Hand-over note after the visit to a university robot-games team.

The team needs a radio-controlled combat robot with an armoured shell. It carries no weapon: it wins by ramming and pushing opponents of its own weight class round an indoor arena. They want one robot, so our yearly volume is 1.

What they told me:

- It starts inside a 1,000 x 1,000 mm marked square. Without its aerial it may stand 400 mm high, to fit their van's rack.
- Ready to fight it may weigh 80 kg at most. Two people lift it.
- Supply is 24 V and total rated motor power 500 W. One charge must last 0.3 hours of driving.
- Top speed at least 2 m/s, and a push of at least 350 N on a clean arena floor.
- It rams standing robots at full speed, front and rear. Each end must take 4,500 N.
- Joints in the arena floor stand up to 5 mm proud. It must keep its grip while crossing them.
- It must turn on the spot without catching on the arena fence.
- They also show it at schools, so people must see the wheels and the works inside while it drives.
- A marshal must be able to cut all drive power from above, by hand, without tools.
- Between fights they change a tyre without taking off the top or the drive.
- They charge it closed up. Their charger has a red two-pole SB50 plug. Their radio set is 40 MHz.

Nobody has asked for it to run upside down.

It goes to a small metalworking shop. One person builds it on a flat table, and there is no money or time for dies, moulds or any other tool that serves this robot alone.

---

**What a fight does to it**

I work with 60 kg. Driving at 2.45 m/s into a standing robot of equal mass leaves ½ x 30 kg x 2.45² = 90 J to absorb. Over 20 mm of give that is the 4,500 N asked for. My other load cases:

- a shove from the side by an equal robot: 500 N
- a landing on one wheel at three times the weight: 1,800 N
- an opponent resting half its weight on one roof ridge: 300 N

**Shape and running gear**

| Choice | Taken | Rejected, and why |
|---|---|---|
| Outline | Octagon, frame 890 x 850 | A rectangle of that size has corners 615 mm from the centre; the octagon's are at 482 mm, so it needs far less room to turn beside a fence |
| Wheels | Two driven on the middle axis, a castor at each end | Four driven wheels scrub sideways in every turn, and two 260 mm tyres in line need a side over 520 mm long, which brings the square corners back |
| Castors | On sprung arms | A rigid castor on a 5 mm plate lifts the axle 2.5 mm. The weight squashes the tyres only about 2.9 mm (589 N on two tyres of an assumed 100 N/mm), so most of the grip goes |
| Reduction 20:1 | Worm, then spur gears | Two chain stages of 4.5:1 need 45-tooth sprockets, 182 mm across in half-inch pitch; the largest gear here measures 84 mm |

The walls are upright, with their lower edge 30 mm above the floor. The waist is 280 mm high at the windows and 180 mm at the ends. The deck lies above the 260 mm tyres, its top at 306 mm.

**From 24 volts to 350 N of push**

Each wheel has a 250 W motor giving 0.66 N m at 3,600 rpm. The worm has three starts on 30 teeth, the spur pair 20 and 40 teeth, so the ratio is 10 x 2 = 20. The wheel turns at 180 rpm: 3 rev/s x π x 0.26 m = 2.45 m/s.

A 350 N push needs 350 x 0.13 / 2 = 22.8 N m at each wheel. At 75 percent efficiency that is 1.5 N m at the motor. The controller's 40 A limit allows 2.1 N m, or 31.5 N m at the wheel and 485 N together. The worm's 20 degree lead lets a shove turn the gears backwards instead of breaking them.

At that limit the spur teeth carry 31.5 / 0.04 = 788 N. In a 1,800 N landing, 85 mm outside the gearbox's foot, the outer 6005 bearing sees 1,800 x 154 / 59 = 4.7 kN, against a static rating of about 6.5 kN.

One gearbox design serves both sides, turned half round, so one motor points forward and one back.

**Keeping weight on the tyres**

The castor arm's spring gives 81 N/mm at 53 mm from the pivot; the swivel is at 138 mm. At the swivel that makes 81 x (53/138)² = 12 N/mm with 31 N of preload. On a level floor that leaves about 470 of 589 N on the tyres, which grips with 0.9 x 470 = 423 N if friction is 0.9. Going forward, the rear castor's wheel trails to 108 mm from the pivot, so there a 5 mm plate adds up to 5 x 81 x (53/108)² = 98 N.

**Taking the ram**

The end walls are 3 mm thick, the corner walls 2 mm. Low down, an end wall meets the bottom ring and two 20 x 20 x 2 tubes that run back to a cross member: 4,500 / (2 x 137 mm²) = 16 MPa. Its upper edge has a 30 x 30 x 4 angle from post to post, propped by two gussets. The same gussets carry the castor's pivot. The castor arms, of 3 mm sheet, go in level between this angle and their spring studs: at 119 mm the studs leave 4 mm, at 120 mm they would leave only 3.

**Seeing in, and changing a tyre**

The upper faces are clear sheet on folded steel ribs, and a clear window covers each wheel. The 7.5 mm holes give M6 screws room for the plastic to move.

For a tyre, the robot goes on a stand and the window comes off. Three M8 bolts come out, the wheel moves 10 mm outward and drops through the floor. The bay is 266 mm long for a 260 mm tyre, and the tyre passes the bottom ring with 2 mm to spare.

**Pieces for a single robot**

With one robot and no special tools, nearly everything is sawn, laser-cut, folded, machined or printed.

| Pieces | Material | Process, and what it asks |
|---|---|---|
| Ring, rails, cross members | S235 angle, flat, square tube | Sawn; vent holes in the tubes for welding |
| Ribs, posts, castor arms, tray | S235 sheet | Laser and brake; straight folds |
| Motor plates, braces, gussets, shelf | S235 sheet | Laser; flat |
| End and corner walls | Stainless 304 | Laser; left bare |
| Windows, facets, deck | Polycarbonate, 6 and 4 mm | Routed; the deck's two wings are first warmed and folded in the brake, which must take a 569 mm fold |
| Floor, link plate | Aluminium 5052-H32, 2 mm | Laser |
| Gearbox housing, cover, motor adapter, heat plate | Aluminium 6061-T6 | Milled; matching seats cut in one set-up; the heat plate drilled by coordinates |
| Wheel shaft, lay shaft, output gear | 42CrMo4 | Turned; teeth hobbed; seats ground |
| Hub | C45 | Turned, broached |
| Link handle and guide, controller lid | PETG | Printed |

Bought: motors, worm sets, bearings, seals, kart wheels, castors, two 12 V 17 Ah batteries, receiver, connectors and fuses. Two lifting straps go with the robot, and for the van's rack a strap and two stops. These and the stand for tyre changes aren't in the model yet.

**Power, and how to stop it**

Both batteries stand in series between the gearboxes. Plus runs through an 80 A fuse (two motors at 40 A) and a removable link to the controller, in 16 mm² wire. The link's cap stands above the deck; pulling it cuts both drives. The charging socket is red, to match the charger. The link is grey and keyed differently, so it cannot go in there.

The right motor's leads pass the front castor in two clips on the waist rail. No cable crosses a moving joint. Switch and aerial leads have 400 mm to spare, so the deck lifts off and unplugs.

**Building it**

1. Weld the ring, tubes and shelf flat on the table, then motor plates, braces, walls and ribs.
2. Clamp each panel on, spot its holes through, drill the frame and weld in the nuts. This absorbs welding distortion. Paint.
3. Fit castors, controller and the bench-built gearboxes.
4. Fit floor, wheels, wiring and batteries.
5. Close the windows, facets and deck. The link goes in last, for a test with the wheels raised.

**Against the brief**

| Target | Verdict |
|---|---|
| 1,000 x 1,000 mm | Met: 896 x 869 over walls and screw heads |
| 400 mm high | Met: 321 mm to the link's cap |
| 80 kg | To be weighed; the pieces may add up to about 70 kg |
| 24 V, 500 W | Met: two motors of 250 W |
| 0.3 h | To be tested: 26 A x 0.3 h = 7.8 Ah of 17 Ah, but that rating is for a slow discharge; what the battery gives at 26 A has to be read from its data sheet first |
| 2 m/s | Met: 2.45 m/s at rated motor speed |
| 350 N push | To be tested: 423 N at the assumed friction, but only in short pushes; cut back to rated torque, 2 x 0.66 x 20 x 0.75 / 0.13 = 152 N is left |
| 4,500 N on each end | To be tested: if the whole blow lands on the upper edge, midway between gusset and post, a waist rail of 20 x 20 x 3 angle alone would see 4,500 x 105 / 4 / 280 = 422 MPa against 235; the 30 x 30 x 4 angle taken sees 5,250 x 105 / 4 / 850 = 162 MPa even at 5,250 N |
| 5 mm floor joints | To be tested: up to 98 N moves to a castor, which leaves about 370 N on the tyres and 0.9 x 370 = 333 N of push (if the team needs 350 N there too, the castor springs must be softer); 24.7 mm under the floor's screw heads |
| Turns clear of a fence | To be tested: the frame's corners reach 57 mm further out than its sides, so when it stands flush against a fence it has to slide off as it turns; if it catches, the corners must be cut back |
| Wheels and works visible | Met: a clear window of 309 x 247 mm at each wheel, clear deck and facets over the works |
| Power cut from above | Met by hand; the pull, about 50 N, to be tested |
| Tyre change | Top and drive stay on; to be tested on the welded frame, as tyres and welds can vary by the 2 mm to spare. If a tyre jams, the side ring's inward leg must be trimmed |
| Charging closed up | Met: the plug, 40 mm across its corners, goes through a 45 mm hole in the deck |
| Radio 40 MHz | Met: matching receiver |
| One robot, no special tools | Met: the deck's wings drop 20 mm in 325, a fold of only 3.5 degrees, so they need no form of their own; they are warmed and folded in the brake that makes the ribs, after a trial on an offcut. The controller's heat plate is drilled on the mill by coordinates, without a jig |

Trade-offs I accept, except where I say what must change:

- At 70 kg the ram rises to about 5,250 N.
- A full push takes three times the motors' rated torque, so it must be short. The team must say how long 350 N has to last; if the windings overheat sooner, the motors must change.
- A low wedge can get under walls that stand 30 mm up. So can a child's fingers, and the tyres run close behind the windows, so at schools it may drive only behind a barrier that keeps children out of reach. The team has still to agree to that.
- The deck's wings run out over the window rails, 3 mm above them. Ending 59 mm short would save about 0.3 kg, but debris could reach the tyres, and so could a child's hand. The closed deck leaves no gap through which two people could grip the rails, so they lift it in two straps passed under the frame, one at each end of the wheel bays.
- No rib crosses under the middle of the deck; how far it sags under an opponent has to be worked out.
- It cannot drive upside down and has no holding brake. A slope can roll it, so the van's rack needs a strap and a stop at each end.
- Still missed are the controller's circuit and program: the model below has only a bare board with terminals and plugs. The bridges and their 40 A limit have to be designed, and the program written. It must stop both motors when the radio signal fails, and cut a long push back to rated torque before the windings overheat, after a time to be found by test. Both hold up the robot's release.

design.py (build123d, millimetres) builds the pieces and their assembly, and ends with product, the parts list, where each made piece names the folder of its shop programs. Its other words: bodies: what moves as one, the first standing still; joins: how the copies of a body hold; joints: a tree, each at 0 in the pose drawn; stops: copies that meet at the end of a range; couples: gears, screws, belts and cables; rolls: how it runs on the floor; springs: their two ends; cables: drawn only; order: each copy with the way it comes from, and how far; show: about six seconds of the product at work; along: threaded on before the wire is fixed; yearly: how many are made in a year; spec: the ratings, loads, sizes and flows of such a product; drives: what moves each axis. Part 1 of 4:

FILE: design.py
"""K.A.S.A.P., an eight-sided pushing robot: a welded steel frame, stainless walls, polycarbonate top and two worm-geared wheels.

+x is forward (the antenna's end), the right wheel is at -y.
"""
import functools
import math

from build123d import *


# ---------------------------------------------------------------- shell: the corners of the frame, on which the skin lies
SIDE_X, SIDE_Y, SIDE_Z = 155, 425, 280  # waist, at the end of a window
END_X, END_Y, END_Z = 445, 185, 180  # waist, at the end of an end wall
DECK_X, DECK_Y, DECK_Z = 285, 100, 300  # corner of the deck's flat middle
BOTTOM = 30  # lower edge of the walls
WALL_T, END_WALL_T, FACET_T, PANE_T = 2, 3, 4, 6  # corner walls; the two that ram; facets; windows and deck
PANE_GAP = 0.5  # a clear panel stands back this far from each ridge
PANE_HOLE = 7.5  # M6, with room for the polycarbonate to move; the frame is drilled from these holes after welding
DECK_EDGE_Y, DECK_BEND_R = SIDE_Y - PANE_GAP, 60  # the wings reach over the window rails, so no hand gets past their edge to the tyres
FINGER_D, FINGER_HOLES = 45, [(-150, 140), (150, -245)]  # the charger's plug goes through the second
WINDOW_SCREWS_X, WINDOW_SCREWS_Z = (-105, 0, 105), (44, 263)

# ---------------------------------------------------------------- frame
RING_W, RING_T = 25, 3  # angle round the bottom
RAIL_H, RAIL_T = 25, 6  # flat bar over each window
WAIST_W, WAIST_T = 20, 3  # angle along the corner walls' upper edges
END_WAIST_W, END_WAIST_T = 30, 4  # and along those of the two that ram
CORNER_WAIST_START, CORNER_WAIST_L = 75, 270
RIB_W, RIB_T, RIB_R = 28, 3, 3  # each leg of a folded rib
RIB_SETBACK = 4  # the fold ends this far from a corner, which the weld fills
RIB_SCREW = 16  # ridge to the row of screws
ROOF_SCREWS, HIP_END_SCREWS = (35, 105, 175, 245), (25, 80, 135, 190)  # from the deck's corner
HIP_CORNER_SCREWS, TOP_SCREWS = HIP_END_SCREWS[1:], (30, 100, 170)
POST_TOP = 177
TUBE_W, TUBE_T, TUBE_R, VENT_D = 20, 2, 3, 3.3
CROSS_X, END_RAIL_Y = 143, 85  # a tyre passes between the cross members
BRACE_T, BRACE_FOOT = 3, (340, 365)  # from each head rail out to the cross members
GUSSET_T, GUSSET_TOE = 3, 10  # they prop the ramming wall and carry the castor's pivot
FLOOR_T, FLOOR_SCREW_IN = 2, 14
FLOOR_CORNER_SCREWS, FLOOR_END_SCREWS = (50, 190, 330), (50, 320)  # along the corner ring from the end wall; along the end ring
WHEEL_SLOT_Y, CASTOR_OPENING, FLOOR_R = 268, 150, 12
CLEAR = {3: 3.4, 4: 4.5, 5: 5.5, 6: 6.6, 8: 9}  # clearance holes, ISO 273
PITCH = {3: 0.5, 4: 0.7, 5: 0.8, 6: 1, 8: 1.25, 10: 1.5}
WELD_NUT, NUT_HOLE = {6: (11, 5), 8: (14, 6.5), 10: (17, 8)}, {6: 8, 8: 10.5, 10: 12.5}  # DIN 929: flats and height; the hole for its pilot

# ---------------------------------------------------------------- wheels
# A drive's own frame: origin on the wheel axis in the gearbox's foot, z outward, y up, x toward the motor.
TYRE_D, TYRE_W, TYRE_SHOULDER, TYRE_WALL = 260, 112, 24, 5  # kart slick 10 x 4.50-5
RIM_D, RIM_BEAD, RIM_W, RIM_T, RIM_WEB = 156, 127, 96, 2.5, 5  # the web lies at the inboard edge
RIM_PILOT, RIM_PCD = 40, 58  # kart rim: centre hole and three M8 bolts
WHEEL_Y, WHEEL_SHIFT = 332, 10  # unbolted and moved out so far, a wheel drops through the floor
FOOT_Y, PLATE_T = 247, 5  # the motor plate's inner face
PLATE_LEFT, PLATE_RIGHT, PLATE_TOP = -54, 104, 56
PLATE_WINDOWS = [(54, 0, 36, 80), (18, -58, 80, 22)]  # middle, width and height; they lighten it
HUB_START, HUB_D, HUB_FLANGE_D, HUB_FLANGE_T, HUB_PILOT, HUB_RECESS = 6, 36, 80, 10, 3, (28, 8)
END_WASHER_D, END_WASHER_T = 27, 4  # the key carries the torque, not the end bolt

# ---------------------------------------------------------------- gearbox: worm and spur stage, 20 to 1
MODULE, PRESSURE_ANGLE, BACKLASH = 2, 20, 0.1
WORM_STARTS, WHEEL_TEETH, LEAD_ANGLE = 3, 30, 20
PINION_TEETH, GEAR_TEETH, LAY_ANGLE = 20, 40, 10
WORM_D, WORM_ROOT, WORM_L, WORM_FLANK, WORM_TIP = 21.5, 12.5, 32, 21, 1.7  # the tip is the groove's floor
WORM_WHEEL_D, TIP_ROOM = 70, 0.5  # over the horns of its throat; under the worm's crest
B6000, B6001, B6002, B6004, B6005 = (10, 26, 8), (12, 28, 8), (15, 32, 9), (20, 42, 12), (25, 47, 12)  # bore, outside, width
INNER_RING = {B6000: 15.1, B6001: 17.1, B6002: 20.4, B6004: 27, B6005: 32}
WORM_SEAL, SHAFT_SEAL = (12, 22, 7), (25, 40, 7)
LAY_KEY, GEAR_KEY, HUB_KEY = (5, 20), (6, 25), (6, 20)  # DIN 6885 A: width, length
KEY_IN_SHAFT, KEY_IN_HUB = {5: 3, 6: 3.5}, {5: 2.3, 6: 2.8}
BOX_RIGHT, BOX_HIGH, BOX_LOW, BOX_STEP, BOX_R, BOLT_BOSS_D = 106, 54, -63, (50, 66), 12, 20
BOX_Z, GEAR_FLOOR, WORM_Z, WORM_FLOOR = -63, -42, -27, -16  # split face, pocket floors and the worm's plane
GEAR_ROOM, WHEEL_ROOM, SHAFT_ROOM, ROOM_FILLET = 88, 73, 52, 8
SPIGOT_D, SEAL_LIP_D, SEAL_LIP_T, RELIEF = 52, 34, 1.5, 1
BEARING_RELIEF = {B6000: 20, B6002: 25, B6004: 34}  # clears the inner ring
COVER_T, COVER_BOSS_H, COVER_BOSS_WALL = 10, 6, 6
BOX_BOLTS = [(-39, 39), (-39, -39), (93, 42), (80, -52)]  # M8
COVER_SCREWS = [(-49, 0), (34, 46), (99, -4), (30, -46)]  # M5
DOWELS, DOWEL_D, DOWEL_SLIP, DOWEL_L, DOWEL_IN, DOWEL_DRILL = [(10, 48), (97, -32)], 5, 5.02, 16, 8, 10
FACE_W, WHEEL_HUB_D, GEAR_HUB_D, GEAR_HUB_L, SPACER_L = 16, 28, 36, 12, 3
GEAR_HOLES, GEAR_HOLE_D, GEAR_HOLES_PCD = 6, 13, 54  # they lighten the output gear
PINION_W, LAY_SHOULDER_D, COLLAR_D, GEAR_SPACER_D = 18, 20, 31, 26
WORM_FAR, WORM_COLLAR_D, WORM_COLLAR_L = -30, 16, 8  # the far bearing's face, from the thread's middle
TANG_T, TANG_L, COUPLING_D, COUPLING_L, COUPLING_PLAY = 6, 9, 26, 20, 0.4  # it floats between the tangs, and stands 2 mm off the motor
ADAPTER_T, ADAPTER_SPIGOT, ADAPTER_PITCH, ADAPTER_GRIP, ADAPTER_CBORE = 34, 2, 34, 10, 10
ADAPTER_SEAL_DEPTH, ADAPTER_THROAT, COUPLING_ROOM = 8, 17, 26
MOTOR_FLANGE, MOTOR_FLANGE_T, MOTOR_FLANGE_R, MOTOR_PITCH = 80, 8, 7, 66
MOTOR_D, MOTOR_L, MOTOR_PILOT, MOTOR_PILOT_L, MOTOR_SHAFT = 78, 150, 32, 3, 12
MOTOR_LEADS_Z, MOTOR_LEADS_APART = 132, 12
EDGE, SMALL_EDGE, MOUTH_D = 0.5, 0.3, 5.6  # lead-in chamfers; the countersink of 5 mm holes
TIGHT, END_FLOAT = 0.01, 0.2  # shaft seats are m5; outer rings slide in H7, and one seat of each pair is so much deeper

# ---------------------------------------------------------------- castors
CASTOR_X, CASTOR_D, CASTOR_W, CASTOR_H, CASTOR_TRAIL = 290, 75, 25, 100, 30
CASTOR_PLATE, CASTOR_HOLES, CASTOR_T = (67, 77), (51.5, 61.5), 2.5
CASTOR_HUB, CASTOR_AXLE, CASTOR_RACE, CASTOR_RACE_H = 32, 8, 50, 9
# Each castor hangs on a sprung arm: 31 N of preload, 12 N/mm and 31 mm of travel at its swivel. The floor's screws land first, whichever way it trails.
ARM_T, ARM_W, ARM_H, ARM_X, ARM_PLAY, ARM_SWING = 3, 96, 26, (253, 439), 1, 13
PIVOT_X, PIVOT_Z, PIVOT_D, PIVOT_WALL, PIVOT_HOLE = 428, 88, 12, 1.5, 12.2  # the arm turns on a greased tube
SPRING_X, STUD_D, STUD_L, STUD_IN, STUD_SLOT, SLOT_INBOARD = 375, 10, 119, 3, (17, 12), 2.5  # the tilting spring bends the stud, so it is high-tensile; the arm goes in level over it, under the waist rail
STUD_NUT, STUD_NUT_COLLAR = (16, 8.4), 3  # ISO 4032: flats and height; the lock nuts' collar
SPRING_WIRE, SPRING_D, SPRING_COILS, SPRING_FREE, SPRING_L = 5, 32, 4, 51, 50  # 81 N/mm
SEAT_T, SEAT_PILOT_D, SEAT_STOP_D, SEAT_BORE = 3, 21.5, 16, 10.5  # the spring's upper seat; its stem is the arm's stop

# ---------------------------------------------------------------- batteries
BATTERY, BATTERY_X, BATTERY_POSTS, BATTERY_POST_H = (181, 76, 167), 10, (78, 24), 3
TRAY_T, TRAY_H, TRAY_PLAY, STOP_L, ROD_OUT, ROD_L, ROD_IN = 1.5, 18, 2, 120, 12, 200, 7
TRAY_HOLE_D, TRAY_HOLES = 60, (96, 76)  # two under each battery; they lighten the tray
PAD_T, PAD_SQUEEZE = 4, 1  # foam; between the stops it takes batteries 179 to 184 long
RUBBER_T, RUBBER_SQUEEZE = 2, 0.2  # under and over the batteries
CLAMP_W, CLAMP_H, CLAMP_T, CLAMP_L = 44, 16, 2, 204
BOOT_D, BOOT_W, BOOT_L, BOOT_H, BOOT_WALL = 19, 15, 24, 14, 2

# ---------------------------------------------------------------- electrics
BOARD, BOARD_AT, BOARD_LIFT = (90, 180, 1.6), (265, 160), 3  # it lies lengthwise in the front left bay
SHELF_T, SHELF_TOP, SHELF_X, SHELF_Y, SHELF_TONGUE, SHELF_WINDOW = 2, 50, 345, 210, 25, (100, 75)
LID_H, LID_T, LID_SKIRT, LID_BOSS_D, LID_NOTCH = 25, 2, 4, 7.5, (18, 8)  # the notch is for the signal leads
BOARD_HOLES = [(x, y) for x in (-40, 40) for y in (-84, -32, 32, 84)]
LID_HOLES = [(x, y) for x, y in BOARD_HOLES if abs(y) > BOARD[1] / 4]  # the corners' screws hold the lid too
BOARD_TERMINALS = {"plus": (-35, -19), "minus": (-35, 3), "charge": (-35, 19), "right A": (-16, -80), "right B": (16, -80), "left A": (-16, 80), "left B": (16, 80)}
TERMINAL_HEADINGS = {"plus": 180, "minus": 180, "charge": 180, "right A": -90, "right B": -90, "left A": 90, "left B": 90}  # the way each wire leaves
HEAVY_TERMINALS = ("plus", "minus")
TERMINAL_W, TERMINAL_H, TERMINAL_PITCH, TERMINAL_PIN, TERMINAL_HOLE = 10, 8, 4.435, 1.1, 1.85  # nine solder pins
LUG_T, LUG_SLEEVE, LUG_AXIS, SPRING_WASHER_T = 1, 6.7, 2.8, 1.2  # for 6 mm2
HEAVY_T, HEAVY_SLEEVE, HEAVY_AXIS, HEAVY_WIRE = 2, 10.5, 3.75, 8.5  # for 16 mm2
BOARD_PLUGS, PLUG = {"throttle": (-8, 16), "steering": (-8, 6), "switch": (-8, -6), "lamp": (-8, -16)}, (10, 6, 10)
GAP_PAD, GAP_PAD_Y = (60, 24, 3.5), 55  # the board squeezes it by a seventh
HEAT_PLATE, HEAT_PLATE_R = (100, 190, 5), 5
MOUNT_D, MOUNT_H, MOUNTS, MOUNT_SINK, SUNK_HEAD = 15, 15, (70, 130), 9.8, 8.96
PANEL_X, PANEL_T, PANEL_Y, PANEL_LOW, PANEL_HIGH = 222, 2, (-92, 92), 162, 275
PANEL_EARS, PANEL_EAR_X, PANEL_LEG_W = [(-92, -78), (26, 56)], 280, 14
LINK_Y, LINK_Z, LAMP_Y, LAMP_Z = -40, 212, -78, 215
SB50, SB50_LAP, SB50_HOLES, SB50_SINK, SB50_POLES = (16, 36.5, 48), 15, (-14, -33), 3.5, 16  # two-pole connector SB50
SB50_KEYS = {"grey": 0, "red": 8}  # where the key stands across the tongue; housings of different keys don't mate
HANDLE_T, HANDLE_CAP, HANDLE_GAP = 10, (40, 54, 10), 2.5  # the plug seats in its socket before the cap meets the plate
HANDLE_W, NECK_L, NECK_PLAY, HANDLE_SHOULDER = 26, 25, 1.5, 3  # the neck fills the slot, which takes a knock on the cap
CORD_D, CORD_Z, CORD_LOOP = 3, 5.5, (52, 38)  # the pull loop lies flat round the cap
GUIDE_Z, GUIDE, GUIDE_FLARE, GUIDE_PLAY, GUIDE_SCREWS = 236, (35, 58, 26), (6, 14), 0.5, (48, 6)  # a funnel over the socket
CHARGE_Z, HANGER_T, HANGER_X, HANGER_Z, HANGER_KNEE = 277, 3, (138, 170, 202, 226), (234, 272), 17
LINK_SLOT, LINK_SLOT_R, LINK_PLATE_X, LINK_PLATE_Y, LINK_PLATE_T = (29, 41), 4, (192, 282), (-82, 18), 2
FUSE, FUSE_Y, FUSE_Z, FUSE_STUDS, FUSE_SCREWS = (24, 76, 12), 2, 205, 30, 62
FUSE_BODY, FUSE_CATCH_Z, FUSE_COVER_H, CHARGE_FUSE_Z = (20, 46), 7, 21, 182
RADIO_Y, RADIO_Z, RADIO_W, RADIO_L, RECEIVER_T = 48, 215, 30, 52, 18
TIE_W, TIE_T, TIES_APART = 4.8, 1.3, 28
SWITCH_AT, PANEL_BUSH_D, BUSH_PLAY = (232, 86), 12, 0.2  # switch, lamp and charging fuse have the same threaded bush
CLIP_Y, CLIP_D, CLIP_SCREW, CLIP_TAB = 122, 12, 14, 2.4
WAIST_CLIPS_Y, WAIST_CLIP_IN = (-75, 75), 22  # on the front waist rail, they keep the right motor's leads off the castor's arm and spring

# ---------------------------------------------------------------- antenna, in the plane y = 0
WIRE_D, WHIP_X, STAY_X = 2, 215, 244
FOOT_D, FOOT_HEAD_D, FOOT_HEAD_H, FOOT_L, FOOT_THREAD, FOOT_BORE, GRUB_L = 10, 16, 7, 16, 11, 2.1, 6
WHIP_PATH = [(32, 0), (22, 10), (65, 0), (-5, 10), (160, 0), (-24, 600), (115, 0)]  # (length, 0) runs straight, (angle, radius) bends forward
WIRE_DOWN = 24  # both legs end this far below the link plate's top
SLEEVE_D, SLEEVE_WALL, SLEEVE_L = 6, 0.9, 40
TAG_D, TAG_H, TAG_ALONG = 20, 22, 145
CAP_D, CAP_L, CAP_GRIP = 4, 12, 10  # it guards the tip

# ---------------------------------------------------------------- worked out
SIDE, END, DECK = Vector(SIDE_X, SIDE_Y, SIDE_Z), Vector(END_X, END_Y, END_Z), Vector(DECK_X, DECK_Y, DECK_Z)
CORNER_L = math.hypot(END_X - SIDE_X, SIDE_Y - END_Y)
SIDE_TURN = math.degrees(math.atan2(SIDE_Y - END_Y, END_X - SIDE_X))  # the outline turns by this beside a window
END_TURN = 90 - SIDE_TURN
WING_SLOPE = math.degrees(math.atan2(DECK_Z - SIDE_Z, SIDE_Y - DECK_Y))
WINDOW_TOP = SIDE_Z - RIB_T
TUBE_Z = BOTTOM + RING_T + TUBE_W / 2
TUBE_TOP = TUBE_Z + TUBE_W / 2
CROSS_L, DRIVE_RAIL_L = 2 * (SIDE_Y - RING_T), 2 * CROSS_X - TUBE_W
END_RAIL_L = END_X - RING_T - CROSS_X - TUBE_W / 2
END_WAIST_L, TIE_L, BEARER_L = 2 * (END_Y - RIB_W), 2 * END_RAIL_Y - TUBE_W, 2 * (FOOT_Y - TUBE_W)
AXLE_Z = TYRE_D / 2
WHEEL_Z = WHEEL_Y - FOOT_Y
HEAD_RAIL_Y, HEAD_RAIL_Z = FOOT_Y + PLATE_T / 2, AXLE_Z + PLATE_TOP + TUBE_W / 2
HUB_FACE = WHEEL_Z - RIM_W / 2 - RIM_T
HUB_END = HUB_FACE + HUB_PILOT
HUB_SEAT = HUB_END - HUB_RECESS[1]
CROSS_MODULE = MODULE / math.cos(math.radians(LEAD_ANGLE))
WORM_LEAD = round(WORM_STARTS * math.pi * CROSS_MODULE, 2)
WORM_PITCH_D = WORM_STARTS * MODULE / math.sin(math.radians(LEAD_ANGLE))
SPUR_DISTANCE = MODULE * (PINION_TEETH + GEAR_TEETH) / 2
LAY = (SPUR_DISTANCE * math.cos(math.radians(LAY_ANGLE)), SPUR_DISTANCE * math.sin(math.radians(LAY_ANGLE)))
WORM_DISTANCE = (WHEEL_TEETH * CROSS_MODULE + WORM_PITCH_D) / 2
WORM_Y = LAY[1] - WORM_DISTANCE
WORM_NEAR = BOX_RIGHT - ADAPTER_SPIGOT - B6001[2] - LAY[0]  # the near bearing's inner face, from the thread's middle
COUPLING_X = BOX_RIGHT + ADAPTER_T - COUPLING_ROOM + 1
WORM_END = COUPLING_X + TANG_L - LAY[0]
PINION_Z = WORM_FLOOR - SPACER_L - FACE_W - 8  # the pinion's outer face, where the worm wheel's hub ends
GEAR_Z = BOX_Z + SPACER_L  # the output gear's inner face
GEAR_SHOULDER = GEAR_Z + FACE_W + GEAR_HUB_L
SHAFT_END = HUB_SEAT - 1  # the end washer clamps the hub, not the shaft
LAY_KEY_Z, GEAR_KEY_Z, HUB_KEY_Z = (WORM_FLOOR - SPACER_L + PINION_Z) / 2, (GEAR_Z + GEAR_SHOULDER) / 2, (HUB_START + SHAFT_END) / 2
ARM_TOP, PIVOT_L = CASTOR_H + ARM_T, ARM_W + 2 * ARM_PLAY
SEAT_Z = ARM_TOP + SPRING_L
ARM_RISES_TO = PIVOT_Z + (ARM_TOP - PIVOT_Z + (PIVOT_X - SPRING_X + SEAT_STOP_D / 2 - EDGE) * math.sin(math.radians(ARM_SWING))) / math.cos(math.radians(ARM_SWING))
TRAY_L, TRAY_W = 2 * CROSS_X + TUBE_W, 2 * (BATTERY[1] + TRAY_PLAY + TRAY_T)
STOP_X, CLEAT_Y = BATTERY[0] / 2 + PAD_T - PAD_SQUEEZE, BATTERY[1] + TRAY_PLAY
RODS_Y = [side * (CLEAT_Y + ROD_OUT) for side in (1, -1)]
BATTERY_Z = TUBE_TOP + TRAY_T + RUBBER_T - RUBBER_SQUEEZE
BATTERY_TOP = BATTERY_Z + BATTERY[2]
CLAMP_Z = BATTERY_TOP + RUBBER_T - RUBBER_SQUEEZE
HEAT_Z = SHELF_TOP + MOUNT_H
BOARD_Z = HEAT_Z + HEAT_PLATE[2] + BOARD_LIFT
BOARD_TOP = BOARD_Z + BOARD[2]
PANEL_FRONT, PANEL_TOP = PANEL_X + PANEL_T, DECK_Z - RIB_T
LINK_X = PANEL_FRONT + SB50[0] / 2
LINK_SLOT_X = LINK_X + HANDLE_T / 2
DECK_TOP = DECK_Z + PANE_T
LINK_PLATE_TOP = DECK_TOP + LINK_PLATE_T
CORD_DROOP = math.degrees(math.asin((HANDLE_GAP + CORD_Z - CORD_D / 2) / CORD_LOOP[1]))  # the loop's end lies on the link plate
RADIO_LIFT = PAD_T - PAD_SQUEEZE
FEET_XY = [(WHIP_X, 0), (STAY_X, 0)]
CHARGE_X, CHARGE_Y = FINGER_HOLES[1]
HANGER_Y = CHARGE_Y + SB50[0] / 2
UP, DOWN = (Align.CENTER, Align.CENTER, Align.MIN), (Align.CENTER, Align.CENTER, Align.MAX)


# ================================================================ planes and places
def flip(point, sx=1, sy=1):
    return Vector(sx * point.X, sy * point.Y, point.Z)


def face_plane(a, b, c):
    """The plane of a face: origin a, x toward b, c on the +y side."""
    return Plane(a, b - a, (b - a).cross(c - a))


def outward(a, b, c):
    normal = face_plane(a, b, c).z_dir
    return normal if normal.dot(a - Vector(0, 0, BOTTOM)) > 0 else -normal


def angle_at(a, b, c):
    return (b - a).get_angle(c - a)


def at(point, z_dir, x_dir=None):
    return Plane(origin=point, x_dir=x_dir, z_dir=z_dir).location


def skin_place(a, b, c, thickness):
    """Where a flat panel lies on the outside of the face a, b, c."""
    plane = face_plane(a, b, c)
    return (plane if plane.z_dir.dot(outward(a, b, c)) > 0 else plane.offset(-thickness)).location


def screw_row(a, b, c, steps):
    """Screws beside the ridge from a to b, in the face that holds c."""
    return [face_plane(a, b, c).from_local_coords((step, RIB_SCREW, 0)) for step in steps]


def flat_points(plane, points):
    return [tuple(plane.to_local_coords(p))[:2] for p in points]


def grid(size, x=0, y=0):
    return [(x + i * size[0] / 2, y + j * size[1] / 2) for i in (-1, 1) for j in (-1, 1)]


def on_circle(diameter, count):
    return [(diameter / 2 * math.cos(2 * math.pi * k / count), diameter / 2 * math.sin(2 * math.pi * k / count)) for k in range(count)]


QUARTERS = [(1, 1), (-1, -1), (1, -1), (-1, 1)]
TURNS = [Rot(0, 0, 0), Rot(0, 0, 180)]  # most pieces stand twice, turned half round


def corner_face(sx=1, sy=1):
    return flip(SIDE, sx, sy), flip(END, sx, sy), flip(DECK, sx, sy)


def corner_screws(sx=1, sy=1):
    side, end, deck = corner_face(sx, sy)
    return screw_row(deck, side, end, ROOF_SCREWS) + screw_row(deck, end, side, HIP_CORNER_SCREWS)


END_FACE = (flip(END, 1, -1), END, DECK)
END_SCREWS = [p for sy in (1, -1) for p in screw_row(flip(DECK, 1, sy), flip(END, 1, sy), flip(DECK, 1, -sy), HIP_END_SCREWS)]
TOP_SCREWS_XY = [(sx * (DECK_X - RIB_SCREW), step - DECK_Y) for sx in (1, -1) for step in TOP_SCREWS]
PLATE_SCREWS_XY = TOP_SCREWS_XY[:2]  # these two also hold the link plate
WING_SCREWS = [(p, outward(flip(DECK, sx, sy), flip(SIDE, sx, sy), flip(DECK, -sx, sy))) for sx, sy in QUARTERS
               for p in screw_row(flip(DECK, sx, sy), flip(SIDE, sx, sy), flip(DECK, -sx, sy), ROOF_SCREWS)]
CORNER_RING = Plane((END_X, END_Y, BOTTOM), (SIDE_X - END_X, SIDE_Y - END_Y, 0), (0, 0, 1))
FLOOR_SCREWS = [tuple(flip(CORNER_RING.from_local_coords((step, FLOOR_SCREW_IN, 0)), sx, sy))[:2] for sx, sy in QUARTERS for step in FLOOR_CORNER_SCREWS]
FLOOR_SCREWS += [(sx * (END_X - FLOOR_SCREW_IN), step - END_Y) for sx in (1, -1) for step in FLOOR_END_SCREWS]


# ================================================================ skin
def make_corner_wall():
    with BuildPart() as wall:
        with BuildSketch():
            Polygon((0, 0), (CORNER_L, 0), (CORNER_L, END_Z - BOTTOM), (0, SIDE_Z - BOTTOM), align=None)
        extrude(amount=WALL_T)
    return wall.part


def make_end_wall():
    with BuildPart() as wall:
        with BuildSketch():
            Rectangle(2 * END_Y, END_Z - BOTTOM, align=(Align.CENTER, Align.MIN))
        extrude(amount=END_WALL_T)
    return wall.part


def make_window():
    with BuildPart() as window:
        with BuildSketch():
            Rectangle(2 * (SIDE_X - PANE_GAP), WINDOW_TOP - BOTTOM, align=(Align.CENTER, Align.MIN))
        extrude(amount=PANE_T)
        with Locations([(x, z - BOTTOM) for x in WINDOW_SCREWS_X for z in WINDOW_SCREWS_Z]):
            Hole(PANE_HOLE / 2)
    return window.part


def facet(plane, corners, screws):
    with BuildPart() as pane:
        with BuildSketch():
            Polygon(*flat_points(plane, corners), align=None)
            offset(amount=-PANE_GAP, kind=Kind.INTERSECTION)
        extrude(amount=FACET_T)
        with Locations(flat_points(plane, screws)):
            Hole(PANE_HOLE / 2)
    return pane.part


def make_corner_facet():
    return facet(face_plane(*corner_face()), corner_face(), corner_screws())


def make_end_facet():
    return facet(face_plane(*END_FACE), [*END_FACE, flip(DECK, 1, -1)], END_SCREWS)


def deck_half_length(y):
    return DECK_X - PANE_GAP - (DECK_X - SIDE_X) * max(abs(y) - DECK_Y, 0) / (SIDE_Y - DECK_Y)


def deck_height(y):
    """The deck's underside."""
    return DECK_Z - max(abs(y) - DECK_Y, 0) * math.tan(math.radians(WING_SLOPE))


DECK_EDGE = [(deck_half_length(y), y) for y in (-DECK_EDGE_Y, -DECK_Y, DECK_Y, DECK_EDGE_Y)]
DECK_HOLES = [(PANE_HOLE, TOP_SCREWS_XY + [tuple(point + normal * PANE_T / 2)[:2] for point, normal in WING_SCREWS]),
              (FOOT_D + BUSH_PLAY, FEET_XY), (PANEL_BUSH_D + BUSH_PLAY, [SWITCH_AT])]


def make_deck():
    stations = (-SIDE_Y, -DECK_Y, DECK_Y, SIDE_Y)
    with BuildPart() as deck:
        with BuildSketch(Plane.YZ):
            with BuildLine():
                FilletPolyline(*[(y, deck_height(y)) for y in stations], radius=DECK_BEND_R)
                offset(amount=PANE_T, side=Side.LEFT)
            make_face()
        extrude(amount=DECK_X, both=True)
        with BuildSketch():
            Polygon(*DECK_EDGE, *[(-x, -y) for x, y in DECK_EDGE], align=None)
            with Locations((LINK_SLOT_X, LINK_Y)):
                RectangleRounded(*LINK_SLOT, LINK_SLOT_R, mode=Mode.SUBTRACT)
        extrude(amount=2 * DECK_Z, mode=Mode.INTERSECT)
        for diameter, spots in [*DECK_HOLES, (FINGER_D, FINGER_HOLES)]:
            with Locations([(x, y, DECK_TOP) for x, y in spots]):
                Hole(diameter / 2)
    return deck.part


def make_floor():
    with BuildPart() as floor:
        with BuildSketch():
            half = [(SIDE_X, -SIDE_Y), (END_X, -END_Y), (END_X, END_Y), (SIDE_X, SIDE_Y)]
            Polygon(*half, *[(-x, -y) for x, y in half], align=None)
            with Locations((0, SIDE_Y), (0, -SIDE_Y)):
                RectangleRounded(DRIVE_RAIL_L, 2 * (SIDE_Y - WHEEL_SLOT_Y), FLOOR_R, mode=Mode.SUBTRACT)
            with Locations((CASTOR_X, 0), (-CASTOR_X, 0)):
                Circle(CASTOR_OPENING / 2, mode=Mode.SUBTRACT)
        extrude(amount=FLOOR_T)
        with Locations(FLOOR_SCREWS):
            Hole(PANE_HOLE / 2)
    return floor.part


# ================================================================ frame
def angle_bar(width, wall, length, start=0, end=0, flat_holes=(), upright_holes=(), hole_in=FLOOR_SCREW_IN):
    """Steel angle along x with its heel on the axis, mitred at start and end, with holes for M6 weld nuts or rods."""
    with BuildPart() as bar:
        with BuildSketch(Plane.YZ):
            Polygon((0, 0), (width, 0), (width, wall), (wall, wall), (wall, width), (0, width), align=None)
        extrude(amount=length)
        with BuildSketch():
            Polygon((0, 0), (length, 0), (length - width * math.tan(math.radians(end)), width), (width * math.tan(math.radians(start)), width), align=None)
        extrude(amount=width, mode=Mode.INTERSECT)
        for x in flat_holes:
            with Locations((x, hole_in)):
                Hole(NUT_HOLE[6] / 2)
        for x in upright_holes:
            with Locations(at((x, 0, WINDOW_SCREWS_Z[0] - BOTTOM), (0, -1, 0))):
                Hole(NUT_HOLE[6] / 2)
    return bar.part


SIDE_RING = dict(length=2 * SIDE_X, start=SIDE_TURN / 2, end=SIDE_TURN / 2, upright_holes=[SIDE_X + x for x in WINDOW_SCREWS_X])
END_RING = dict(length=2 * END_Y, start=END_TURN / 2, end=END_TURN / 2, flat_holes=FLOOR_END_SCREWS)
LEFT_RING = dict(length=CORNER_L, start=END_TURN / 2, end=SIDE_TURN / 2, flat_holes=FLOOR_CORNER_SCREWS)
RIGHT_RING = dict(length=CORNER_L, start=SIDE_TURN / 2, end=END_TURN / 2, flat_holes=[CORNER_L - x for x in LEFT_RING["flat_holes"]])
CLAMP_CLEAT = dict(length=CLAMP_W - 4 * CLAMP_T, flat_holes=[CLAMP_W / 2 - 2 * CLAMP_T], hole_in=ROD_OUT)


def make_side_ring():
    return angle_bar(RING_W, RING_T, **SIDE_RING)


def make_end_ring():
    return angle_bar(RING_W, RING_T, **END_RING)


def make_left_ring():
    return angle_bar(RING_W, RING_T, **LEFT_RING)


def make_right_ring():
    return angle_bar(RING_W, RING_T, **RIGHT_RING)


def make_corner_waist_rail():
    return angle_bar(WAIST_W, WAIST_T, CORNER_WAIST_L)


WAIST_CLIP_SCREWS = [(END_WAIST_L / 2 + y, 0, WAIST_CLIP_IN) for y in WAIST_CLIPS_Y]


def make_end_waist_rail():
    with BuildPart() as rail:
        add(angle_bar(END_WAIST_W, END_WAIST_T, END_WAIST_L))
        with Locations([at(point, (0, -1, 0)) for point in WAIST_CLIP_SCREWS]):
            Hole(CLEAR[4] / 2)
    return rail.part


def make_battery_stop():
    return angle_bar(WAIST_W, WAIST_T, STOP_L)


def make_clamp_cleat():
    return angle_bar(WAIST_W, WAIST_T, **CLAMP_CLEAT)


WINDOW_RAIL_HOLES = [(x, WINDOW_SCREWS_Z[1] - WINDOW_TOP + RAIL_H / 2) for x in WINDOW_SCREWS_X]


def make_window_rail():
    with BuildPart() as rail:
        Box(2 * SIDE_X, RAIL_H, RAIL_T)
        with Locations(WINDOW_RAIL_HOLES):
            Hole(3)  # M6
    return rail.part


def square_tube(length, holes):
    """Square tube along x; holes (x, diameter) in its top let the welding heat's air out."""
    with BuildPart() as tube:
        with BuildSketch(Plane.YZ):
            RectangleRounded(TUBE_W, TUBE_W, TUBE_R)
            RectangleRounded(TUBE_W - 2 * TUBE_T, TUBE_W - 2 * TUBE_T, TUBE_R - TUBE_T, mode=Mode.SUBTRACT)
        extrude(amount=length / 2, both=True)
        for x, diameter in holes:
            with Locations((x, 0, TUBE_W / 2)):
                Hole(diameter / 2, TUBE_W / 2)
    return tube.part


CLIP_VENT = (CLIP_Y + CLIP_SCREW, VENT_D)  # this vent takes a cable clip's screw
CROSS_MEMBER = dict(length=CROSS_L, holes=[CLIP_VENT])
DRIVE_RAIL, END_RAIL = dict(length=DRIVE_RAIL_L, holes=[(0, VENT_D)]), dict(length=END_RAIL_L, holes=[(-END_RAIL_L / 3, VENT_D)])
HEAD_RAIL, CASTOR_TIE = dict(length=2 * CROSS_X - BRACE_T, holes=[(0, VENT_D)]), dict(length=TIE_L, holes=[(0, NUT_HOLE[STUD_D])])
BATTERY_BEARER = dict(length=BEARER_L, holes=[CLIP_VENT, *[(y, NUT_HOLE[6]) for y in RODS_Y]])


def make_cross_member():
    return square_tube(**CROSS_MEMBER)


def make_drive_rail():
    return square_tube(**DRIVE_RAIL)


def make_end_rail():
    return square_tube(**END_RAIL)


def make_head_rail():
    return square_tube(**HEAD_RAIL)


def make_castor_tie():
    return square_tube(**CASTOR_TIE)


def make_battery_bearer():
    return square_tube(**BATTERY_BEARER)


def rib_tangent(fold):
    return (RIB_R + RIB_T) * math.tan(math.radians(fold / 2))


def rib_leg(length, fold, start, end):
    """A leg's outline, x along the ridge and y away from it. Its ends are cut at the angles start and end."""
    def cut(angle):
        slope = math.tan(math.radians(angle))
        if angle < 85:
            return [(RIB_SETBACK, rib_tangent(fold)), (RIB_SETBACK, RIB_SETBACK * slope), (RIB_W / slope, RIB_W)]
        return [(RIB_SETBACK, rib_tangent(fold)), (RIB_W / slope if angle > 95 else RIB_SETBACK, RIB_W)]
    return [(length - x, y) for x, y in cut(end)] + cut(start)[::-1]


def folded_rib(length, fold, first, second, first_screws=(), second_screws=(), hand=1):
    """A strip folded along x to lie under a ridge. The first leg's outer face is z = 0; hand -1 is the mirrored piece."""
    other = Plane((0, 0, 0), (1, 0, 0), (0, math.sin(math.radians(fold)), -math.cos(math.radians(fold))))
    with BuildPart() as rib:
        for plane, ends, screws, way in ((Plane.XY, first, first_screws, -1), (other, second, second_screws, 1)):
            with BuildSketch(plane):
                Polygon(*rib_leg(length, fold, *ends), align=None)
                for x in screws:
                    with Locations((x, RIB_SCREW)):
                        Circle(NUT_HOLE[6] / 2, mode=Mode.SUBTRACT)
            extrude(amount=way * RIB_T)
        with BuildSketch(Plane.XZ.offset(-rib_tangent(fold))):
            with Locations((length / 2, -RIB_T / 2)):
                Rectangle(length - 2 * RIB_SETBACK, RIB_T)
        revolve(axis=Axis((0, rib_tangent(fold), -RIB_R - RIB_T), (1, 0, 0)), revolution_arc=fold)
        if hand < 0:
            mirror(about=Plane.XZ, mode=Mode.REPLACE)
    return rib.part


WING_OUT, CORNER_OUT, END_OUT = outward(DECK, SIDE, flip(DECK, -1)), outward(SIDE, END, DECK), outward(*END_FACE)
CORNER_MITRE, END_MITRE = angle_at(DECK, SIDE, END) / 2, angle_at(DECK, END, flip(DECK, 1, -1)) / 2
ROOF_RIB = dict(length=(SIDE - DECK).length, fold=WING_OUT.get_angle(CORNER_OUT), first_screws=ROOF_SCREWS, second_screws=ROOF_SCREWS,
                first=(angle_at(DECK, SIDE, flip(DECK, -1)), angle_at(SIDE, DECK, flip(SIDE, -1))), second=(CORNER_MITRE, angle_at(SIDE, DECK, END)))
HIP_RIB = dict(length=(END - DECK).length, fold=CORNER_OUT.get_angle(END_OUT), first_screws=HIP_CORNER_SCREWS, second_screws=HIP_END_SCREWS,
               first=(CORNER_MITRE, angle_at(END, DECK, SIDE)), second=(END_MITRE, angle_at(END, DECK, flip(END, 1, -1))))
TOP_RIB = dict(length=2 * DECK_Y, fold=END_OUT.get_angle(Vector(0, 0, 1)), first=(90, 90), second=(END_MITRE, END_MITRE), first_screws=TOP_SCREWS)
CORNER_POST = dict(length=POST_TOP - BOTTOM - RING_W + 2 * RIB_SETBACK, fold=END_TURN, first=(90, 90), second=(90, 90))


def make_left_roof_rib():
    return folded_rib(**ROOF_RIB)


def make_right_roof_rib():
    return folded_rib(**ROOF_RIB, hand=-1)


def make_left_hip_rib():
    return folded_rib(**HIP_RIB)


def make_right_hip_rib():
    return folded_rib(**HIP_RIB, hand=-1)


def make_top_rib():
    return folded_rib(**TOP_RIB)


def make_corner_post():
    return folded_rib(**CORNER_POST)


def make_motor_plate():
    low = TUBE_Z - TUBE_W / 2 - AXLE_Z
    with BuildPart() as plate:
        with BuildSketch():
            with Locations((PLATE_LEFT, low)):
                Rectangle(PLATE_RIGHT - PLATE_LEFT, PLATE_TOP - low, align=Align.MIN)
            for x, y, width, height in PLATE_WINDOWS:
                with Locations((x, y)):
                    RectangleRounded(width, height, 8, mode=Mode.SUBTRACT)
        extrude(amount=PLATE_T)
        Hole(SPIGOT_D / 2 + 0.15)
        with Locations(BOX_BOLTS):
            Hole(NUT_HOLE[8] / 2)
    return plate.part


def make_drive_brace():
    """It closes a head rail's end and stands on the cross member; drawn in y and z."""
    inner, outer, low, high = (middle + side * TUBE_W / 2 for middle in (HEAD_RAIL_Y, HEAD_RAIL_Z) for side in (-1, 1))
    with BuildPart() as brace:
        with BuildSketch():
            Polygon((BRACE_FOOT[0], TUBE_TOP), (BRACE_FOOT[1], TUBE_TOP), (outer, high), (inner, high), (inner, low), align=None)
        extrude(amount=BRACE_T)
    return brace.part


def make_end_gusset():
    """It stands on the end ring and the castor's tie, against the end wall and under its waist rail; drawn in x and z."""
    toe, foot, top = SPRING_X - TUBE_W / 2, BOTTOM + RING_T, POST_TOP - END_WAIST_T
    back, above_ring, below_rail = END_X - RING_T, BOTTOM + RING_W + 1, POST_TOP - END_WAIST_W - 1
    with BuildPart() as gusset:
        with BuildSketch():
            Polygon((toe, TUBE_TOP), (END_X - RING_W - TUBE_W, TUBE_TOP), (END_X - RING_W, foot), (back, foot), (back, above_ring), (END_X, above_ring),
                    (END_X, below_rail), (END_X - END_WAIST_T, below_rail), (END_X - END_WAIST_T, top), (END_X - END_WAIST_W, top),
                    (toe, TUBE_TOP + GUSSET_TOE), align=None)
        extrude(amount=GUSSET_T)
        with Locations((PIVOT_X, PIVOT_Z)):
            Hole(CLEAR[8] / 2)
    return gusset.part


def make_shelf():
    """The controller stands on it. It is welded to a cross member and an end rail, and by its tongue to the corner ring."""
    x, y = CROSS_X + TUBE_W / 2, END_RAIL_Y + TUBE_W / 2
    ring = lambda along: END_Y + (END_X - along) * math.tan(math.radians(SIDE_TURN)) - RING_T / math.cos(math.radians(SIDE_TURN))
    tongue = SHELF_X - SHELF_TONGUE
    with BuildPart() as shelf:
        with BuildSketch():
            Polygon((x, y), (SHELF_X, y), (SHELF_X, ring(SHELF_X)), (tongue, ring(tongue)), (tongue, SHELF_Y), (x, SHELF_Y), align=None)
            with Locations((BOARD_AT[0], (y + SHELF_Y) / 2)):
                RectangleRounded(*SHELF_WINDOW, 10, mode=Mode.SUBTRACT)
        extrude(amount=SHELF_T)
        with Locations(grid(MOUNTS[::-1], *BOARD_AT)):
            Hole(CLEAR[4] / 2)
    return shelf.part


def channel(x_from, x_to, width, height, thickness, holes):
    """A U of sheet along x, its back on z = 0 and its legs up; the bends' inside radius is the thickness."""
    with BuildPart() as bent:
        with BuildSketch(Plane.YZ.offset(x_from)):
            with Locations((0, height)):
                RectangleRounded(width, 2 * height, 2 * thickness)
                RectangleRounded(width - 2 * thickness, 2 * (height - thickness), thickness, mode=Mode.SUBTRACT)
                Rectangle(width, height, align=(Align.CENTER, Align.MIN), mode=Mode.SUBTRACT)
        extrude(amount=x_to - x_from)
        for x, y, diameter in holes:
            with Locations((x, y)):
                Hole(diameter / 2)
    return bent.part


CASTOR_ARM = dict(x_from=ARM_X[0], x_to=ARM_X[1], width=ARM_W, height=ARM_H, thickness=ARM_T, holes=[(*p, NUT_HOLE[8]) for p in grid(CASTOR_HOLES, CASTOR_X)])
BATTERY_TRAY = dict(x_from=-TRAY_L / 2, x_to=TRAY_L / 2, width=TRAY_W, height=TRAY_H, thickness=TRAY_T, holes=[(*p, TRAY_HOLE_D) for p in grid(TRAY_HOLES, BATTERY_X)])
BATTERY_CLAMP = dict(x_from=-CLAMP_L / 2, x_to=CLAMP_L / 2, width=CLAMP_W, height=CLAMP_H, thickness=CLAMP_T, holes=[(y, 0, CLEAR[6]) for y in RODS_Y])
SEAT_STEPS = [(SEAT_STOP_D, round(ARM_RISES_TO - SEAT_Z, 1), -SEAT_T), (SEAT_PILOT_D, -SEAT_T, 0), (SPRING_D, 0, SEAT_T)]


def stud_slot():
    with BuildSketch() as slot:
        with Locations((SPRING_X - SLOT_INBOARD, 0)):
            SlotOverall(*STUD_SLOT)
    return slot.sketch


def make_castor_arm():
    with BuildPart() as arm:
        add(channel(**CASTOR_ARM))
        extrude(stud_slot(), amount=ARM_T, mode=Mode.SUBTRACT)
        with Locations(at((PIVOT_X, 0, ARM_TOP - PIVOT_Z), (0, 1, 0))):
            Hole(PIVOT_HOLE / 2)
    return arm.part


def make_pivot_tube():
    with BuildPart() as tube:
        Cylinder(PIVOT_D / 2, PIVOT_L)
        Hole(PIVOT_D / 2 - PIVOT_WALL)
    return tube.part


def make_castor_spring():
    with BuildPart() as spring:
        Cylinder(SPRING_D / 2, SPRING_L, align=UP)
        Hole(SPRING_D / 2 - SPRING_WIRE)
    return spring.part


def make_spring_seat():
    with BuildPart() as upper_seat:
        revolve(half_section(stepped(SEAT_STEPS)), Axis.Z)
        Hole(SEAT_BORE / 2)
    return upper_seat.part


def make_battery_tray():
    return channel(**BATTERY_TRAY)


def make_battery_clamp():
    return channel(**BATTERY_CLAMP)


def flat_plate(length, width, thickness, radius, holes=()):
    with BuildPart() as plate:
        with BuildSketch():
            RectangleRounded(length, width, radius)
        extrude(amount=thickness)
        for x, y, diameter in holes:
            with Locations((x, y)):
                Hole(diameter / 2)
    return plate.part


def make_tray_pad():
    return flat_plate(BATTERY[0] - 1, 2 * BATTERY[1] - 2, RUBBER_T, 3)


def make_clamp_pad():
    return flat_plate(CLAMP_W - 4 * CLAMP_T, 2 * BATTERY[1] - 2, RUBBER_T, 3)


def make_stop_pad():
    return flat_plate(STOP_L - 4, WAIST_W - 4, PAD_T, 3)


def make_radio_pad():
    return flat_plate(RADIO_W - 2, RADIO_L - 2, PAD_T, 3)


GUIDE_HOLES = [(side * GUIDE_SCREWS[0] / 2, GUIDE_SCREWS[1]) for side in (1, -1)]


def link_panel_face(top):
    """The panel's upright face in y and z, with two legs that stand on the end rails and two ears up to top."""
    with BuildSketch() as face:
        with Locations((PANEL_Y[0], PANEL_LOW)):
            Rectangle(PANEL_Y[1] - PANEL_Y[0], PANEL_HIGH - PANEL_LOW, align=Align.MIN)
        with Locations((END_RAIL_Y, TUBE_TOP), (-END_RAIL_Y, TUBE_TOP)):
            Rectangle(PANEL_LEG_W, PANEL_LOW - TUBE_TOP, align=(Align.CENTER, Align.MIN))
        fillet(face.vertices().filter_by_position(Axis.Y, PANEL_LOW, PANEL_LOW), 8)
        for start, end in PANEL_EARS:
            with Locations((start, PANEL_HIGH)):
                Rectangle(end - start, top - PANEL_HIGH, align=Align.MIN)
        with Locations((LAMP_Y, LAMP_Z), (LAMP_Y, CHARGE_FUSE_Z)):
            Circle((PANEL_BUSH_D + BUSH_PLAY) / 2, mode=Mode.SUBTRACT)
        with Locations([(LINK_Y, LINK_Z + z) for z in SB50_HOLES] + [(LINK_Y + y, GUIDE_Z + z) for y, z in GUIDE_HOLES]):
            Circle(CLEAR[3] / 2, mode=Mode.SUBTRACT)
        with Locations([(FUSE_Y, FUSE_Z + side * FUSE_SCREWS / 2) for side in (1, -1)]):
            Circle(CLEAR[4] / 2, mode=Mode.SUBTRACT)
        with Locations(grid((RADIO_W + TIE_T, TIES_APART), RADIO_Y, RADIO_Z)):
            SlotOverall(TIE_W + 4, TIE_T + 1.7, rotation=90, mode=Mode.SUBTRACT)
    return face.sketch


def make_link_panel():
    bend = 2 * PANEL_T
    with BuildPart() as panel:
        extrude(Plane.YZ.offset(PANEL_X) * link_panel_face(PANEL_TOP - bend), amount=PANEL_T)
        for start, end in PANEL_EARS:
            with BuildSketch(Plane.XZ.offset(-start)):
                with Locations((PANEL_X + bend, PANEL_TOP - bend)):
                    Circle(bend)
                    Circle(PANEL_T, mode=Mode.SUBTRACT)
                    Rectangle(bend, bend, align=(Align.MAX, Align.MIN), mode=Mode.INTERSECT)
                with Locations((PANEL_X + bend, PANEL_TOP)):
                    Rectangle(PANEL_EAR_X - PANEL_X - bend, PANEL_T, align=(Align.MIN, Align.MAX))
            extrude(amount=start - end)
    return panel.part


def make_socket_hanger():
    """It hangs from a roof rib and holds the charging socket; drawn in x and z."""
    (tip, heel, start, end), (low, high) = HANGER_X, HANGER_Z
    top = deck_height(HANGER_Y) - RIB_T / math.cos(math.radians(WING_SLOPE))
    with BuildPart() as hanger:
        with BuildSketch() as outline:
            Polygon((tip, low), (heel, low), (end, high), (end, top), (start, top), (start - HANGER_KNEE, high), (tip, high), align=None)
            fillet(outline.vertices().filter_by(lambda v: v.Y < top - 1), 5)
        extrude(amount=HANGER_T)
        with Locations([(CHARGE_X, CHARGE_Z + z) for z in SB50_HOLES]):
            Hole(CLEAR[3] / 2)
    return hanger.part

# ================================================================ gearbox
def stepped(steps, bore=0, edge=EDGE):
    """Half the section of a turned piece from (diameter, z from, z to), as (r, z); each outer corner is chamfered."""
    points = [(bore / 2 + edge * bool(bore), steps[0][1])]
    for k, (diameter, low, high) in enumerate(steps):
        r = diameter / 2
        points += [(r - edge, low), (r, low + edge)] if k == 0 or steps[k - 1][0] < diameter else [(r, low)]
        points += [(r, high - edge), (r - edge, high)] if k == len(steps) - 1 or steps[k + 1][0] < diameter else [(r, high)]
    low, high = steps[0][1], steps[-1][2]
    return points + ([(bore / 2 + edge, high), (bore / 2, high - edge), (bore / 2, low + edge)] if bore else [(0, high)])


def half_section(points):
    with BuildSketch(Plane.XZ) as section:
        Polygon(*points, align=None)
    return section.sketch


def tooth_gaps(teeth):
    """The involute gaps of a hobbed spur gear; a tooth stands on +x."""
    pitch, pressure = MODULE * teeth / 2, math.radians(PRESSURE_ANGLE)
    base, root, beyond = pitch * math.cos(pressure), pitch - 1.25 * MODULE, pitch + 1.2 * MODULE
    involute = lambda a: math.tan(a) - a
    half = lambda r: math.pi / (2 * teeth) + BACKLASH / (2 * pitch) - involute(pressure) + involute(math.acos(min(base / r, 1)))
    point = lambda r, side: (r * math.cos(half(r)), side * r * math.sin(half(r)))
    radii = [root + (beyond - root) * k / 6 for k in range(7)]
    with BuildSketch() as gap:
        with BuildLine():
            for side in (1, -1):
                Spline([point(r, side) for r in radii])
            for r in (root, beyond):
                Line(point(r, 1), point(r, -1))
        make_face()
    return [gap.face().rotate(Axis.Z, (k + 0.5) * 360 / teeth) for k in range(teeth)]


def keyway_in_shaft(diameter, key, z):
    with BuildSketch(Plane((diameter / 2 - KEY_IN_SHAFT[key[0]], 0, z), (0, 0, 1), (1, 0, 0))) as seat:
        SlotOverall(key[1], key[0])
    return seat.sketch


def keyway_in_hub(diameter, key):
    with BuildSketch() as way:
        Rectangle(diameter / 2 + KEY_IN_HUB[key[0]], key[0], align=(Align.MIN, Align.CENTER))
    return way.sketch


def tang_flats(z):
    with BuildSketch(Plane.XY.offset(z)) as flats:
        Rectangle(2 * MOTOR_SHAFT, 2 * MOTOR_SHAFT)
        Rectangle(2 * MOTOR_SHAFT, TANG_T, mode=Mode.SUBTRACT)
    return flats.sketch


WORM_STEPS = [(B6000[0] - 0.02, WORM_FAR - B6000[2] + 0.5, WORM_FAR), (B6001[0], WORM_FAR, -WORM_L / 2), (WORM_D, -WORM_L / 2, WORM_L / 2),
              (B6001[0], WORM_L / 2, WORM_NEAR - WORM_COLLAR_L), (WORM_COLLAR_D, WORM_NEAR - WORM_COLLAR_L, WORM_NEAR), (B6001[0] + TIGHT, WORM_NEAR, WORM_END)]
LAY_STEPS = [(B6002[0] + TIGHT, BOX_Z - B6002[2] + 0.5, BOX_Z), (LAY_SHOULDER_D, BOX_Z, PINION_Z - PINION_W),
             (MODULE * (PINION_TEETH + 2), PINION_Z - PINION_W, PINION_Z), (B6002[0] + TIGHT, PINION_Z, WORM_FLOOR + B6002[2] - 0.5)]
SHAFT_STEPS = [(B6004[0] + TIGHT, BOX_Z - B6004[2] + 0.5, GEAR_SHOULDER), (COLLAR_D, GEAR_SHOULDER, WORM_FLOOR), (B6005[0] + TIGHT, WORM_FLOOR, HUB_START),
               (B6004[0] - 0.02, HUB_START, SHAFT_END)]
WHEEL_HUB_END = PINION_Z - WORM_Z
WHEEL_STEPS = [(WHEEL_HUB_D, WHEEL_HUB_END, -FACE_W / 2), (WORM_WHEEL_D, -FACE_W / 2, FACE_W / 2)]
GEAR_STEPS = [(MODULE * (GEAR_TEETH + 2), GEAR_Z, GEAR_Z + FACE_W), (GEAR_HUB_D, GEAR_Z + FACE_W, GEAR_SHOULDER)]
HUB_STEPS = [(HUB_D, HUB_START, HUB_FACE - HUB_FLANGE_T), (HUB_FLANGE_D, HUB_FACE - HUB_FLANGE_T, HUB_FACE), (RIM_PILOT - 0.1, HUB_FACE, HUB_END)]
END_THREAD, END_DRILL, END_SINK = 18, 23, 9  # M8 in the wheel shaft
BOX_THREAD, BOX_DRILL = 12, 15  # M5 in the housing and the adapter


def make_worm():
    foot = WORM_TIP / 2
    top = foot + (WORM_D / 2 + 0.5 - WORM_ROOT / 2) * math.tan(math.radians(WORM_FLANK))
    with BuildPart() as groove:
        with BuildLine() as path:
            Helix(WORM_LEAD, WORM_LEAD, WORM_PITCH_D / 2)
        sweep(half_section([(WORM_ROOT / 2, -foot), (WORM_D / 2 + 0.5, -top), (WORM_D / 2 + 0.5, top), (WORM_ROOT / 2, foot)]), path.line, is_frenet=True)
    with BuildPart() as worm:
        revolve(half_section(stepped(WORM_STEPS)), Axis.Z)
        for k in range(-2 * WORM_STARTS, WORM_STARTS):
            add(split(Pos(0, 0, k * WORM_LEAD / WORM_STARTS) * groove.part, Plane.XY.offset(WORM_L / 2 + 5), Keep.BOTTOM, Mode.PRIVATE), mode=Mode.SUBTRACT)
        extrude(tang_flats(WORM_END - TANG_L), amount=TANG_L, mode=Mode.SUBTRACT)
    return worm.part


def throat_gap(z):
    """One gap of the worm wheel, at z from the worm's plane: all that the thread sweeps as the two turn together."""
    pitch, crest, rise = WHEEL_TEETH * CROSS_MODULE / 2, WORM_D / 2 + TIP_ROOM, WORM_LEAD / (2 * math.pi)
    half_thread = lambda r: (WORM_LEAD / WORM_STARTS - WORM_TIP + BACKLASH) / 2 - (r - WORM_ROOT / 2) * math.tan(math.radians(WORM_FLANK))
    root, beyond = WORM_DISTANCE - math.sqrt(crest ** 2 - z ** 2), WORM_WHEEL_D / 2 + 0.5

    def flank(r, side):
        def reach(turn):
            toward = WORM_DISTANCE - r * math.cos(turn)
            return side * (pitch * turn - r * math.sin(turn) + rise * math.atan2(z, toward)) + half_thread(math.hypot(toward, z))
        angle = side * max(reach(math.acos(root / r) * k / 20) for k in range(-20, 21)) / pitch
        return r * math.cos(angle), r * math.sin(angle)

    flanks = [[flank(root + (beyond - root) * (k + 0.2) / 6.2, side) for k in range(7)] for side in (1, -1)]
    with BuildSketch(Plane.XY.offset(z)) as gap:
        with BuildLine():
            for points in flanks:
                Spline(points)
            for end in (0, -1):
                Line(flanks[0][end], flanks[1][end])
        make_face()
    return gap.sketch


def make_worm_wheel():
    """Throated, so that the worm bears on lines; a tooth stands on +x."""
    with BuildPart() as gap:
        loft([throat_gap(k * (FACE_W + 1) / 4) for k in range(-2, 3)])
    with BuildPart() as wheel:
        revolve(half_section(stepped(WHEEL_STEPS, B6002[0])), Axis.Z)
        Torus(WORM_DISTANCE, WORM_PITCH_D / 2 - MODULE, mode=Mode.SUBTRACT)
        with PolarLocations(0, WHEEL_TEETH, 180 / WHEEL_TEETH):
            add(gap.part, mode=Mode.SUBTRACT)
        extrude(keyway_in_hub(B6002[0], LAY_KEY), amount=2 * FACE_W, both=True, mode=Mode.SUBTRACT)
    return wheel.part


def make_lay_shaft():
    with BuildPart() as shaft:
        revolve(half_section(stepped(LAY_STEPS)), Axis.Z)
        extrude([Pos(0, 0, PINION_Z) * gap for gap in tooth_gaps(PINION_TEETH)], amount=PINION_W, dir=(0, 0, -1), mode=Mode.SUBTRACT)
        extrude(keyway_in_shaft(B6002[0], LAY_KEY, LAY_KEY_Z), amount=LAY_KEY[0], mode=Mode.SUBTRACT)
    return shaft.part


def make_output_gear():
    with BuildPart() as gear:
        revolve(half_section(stepped(GEAR_STEPS, B6004[0])), Axis.Z)
        extrude([Pos(0, 0, GEAR_Z) * gap for gap in tooth_gaps(GEAR_TEETH)], amount=FACE_W, dir=(0, 0, 1), mode=Mode.SUBTRACT)
        extrude(keyway_in_hub(B6004[0], GEAR_KEY), amount=GEAR_Z, mode=Mode.SUBTRACT)
        with Locations(on_circle(GEAR_HOLES_PCD, GEAR_HOLES)):
            Hole(GEAR_HOLE_D / 2)
    return gear.part


def make_wheel_shaft():
    with BuildPart() as shaft:
        revolve(half_section(stepped(SHAFT_STEPS)), Axis.Z)
        for key, z in ((GEAR_KEY, GEAR_KEY_Z), (HUB_KEY, HUB_KEY_Z)):
            extrude(keyway_in_shaft(B6004[0], key, z), amount=key[0], mode=Mode.SUBTRACT)
        with Locations((0, 0, SHAFT_END)):
            CounterSinkHole(4, END_SINK / 2, END_THREAD, 90)
            Hole(3.4, END_DRILL)
    return shaft.part


LAY_SPACER = [(LAY_SHOULDER_D, 0, SPACER_L)], B6002[0] + 0.1, 0.2
GEAR_SPACER = [(GEAR_SPACER_D, 0, SPACER_L)], B6004[0] + 0.1, 0.2


def make_lay_spacer():
    with BuildPart() as spacer:
        revolve(half_section(stepped(*LAY_SPACER)), Axis.Z)
    return spacer.part


def make_gear_spacer():
    with BuildPart() as spacer:
        revolve(half_section(stepped(*GEAR_SPACER)), Axis.Z)
    return spacer.part


def make_hub():
    with BuildPart() as hub:
        revolve(half_section(stepped(HUB_STEPS, B6004[0])), Axis.Z)
        with Locations((0, 0, HUB_END)):
            CounterSinkHole(HUB_RECESS[0] / 2, HUB_RECESS[0] / 2 + EDGE, HUB_RECESS[1], 90)
        extrude(keyway_in_hub(B6004[0], HUB_KEY), amount=HUB_END, mode=Mode.SUBTRACT)
        with Locations(on_circle(RIM_PCD, 3)):
            Hole(4)  # M8
    return hub.part
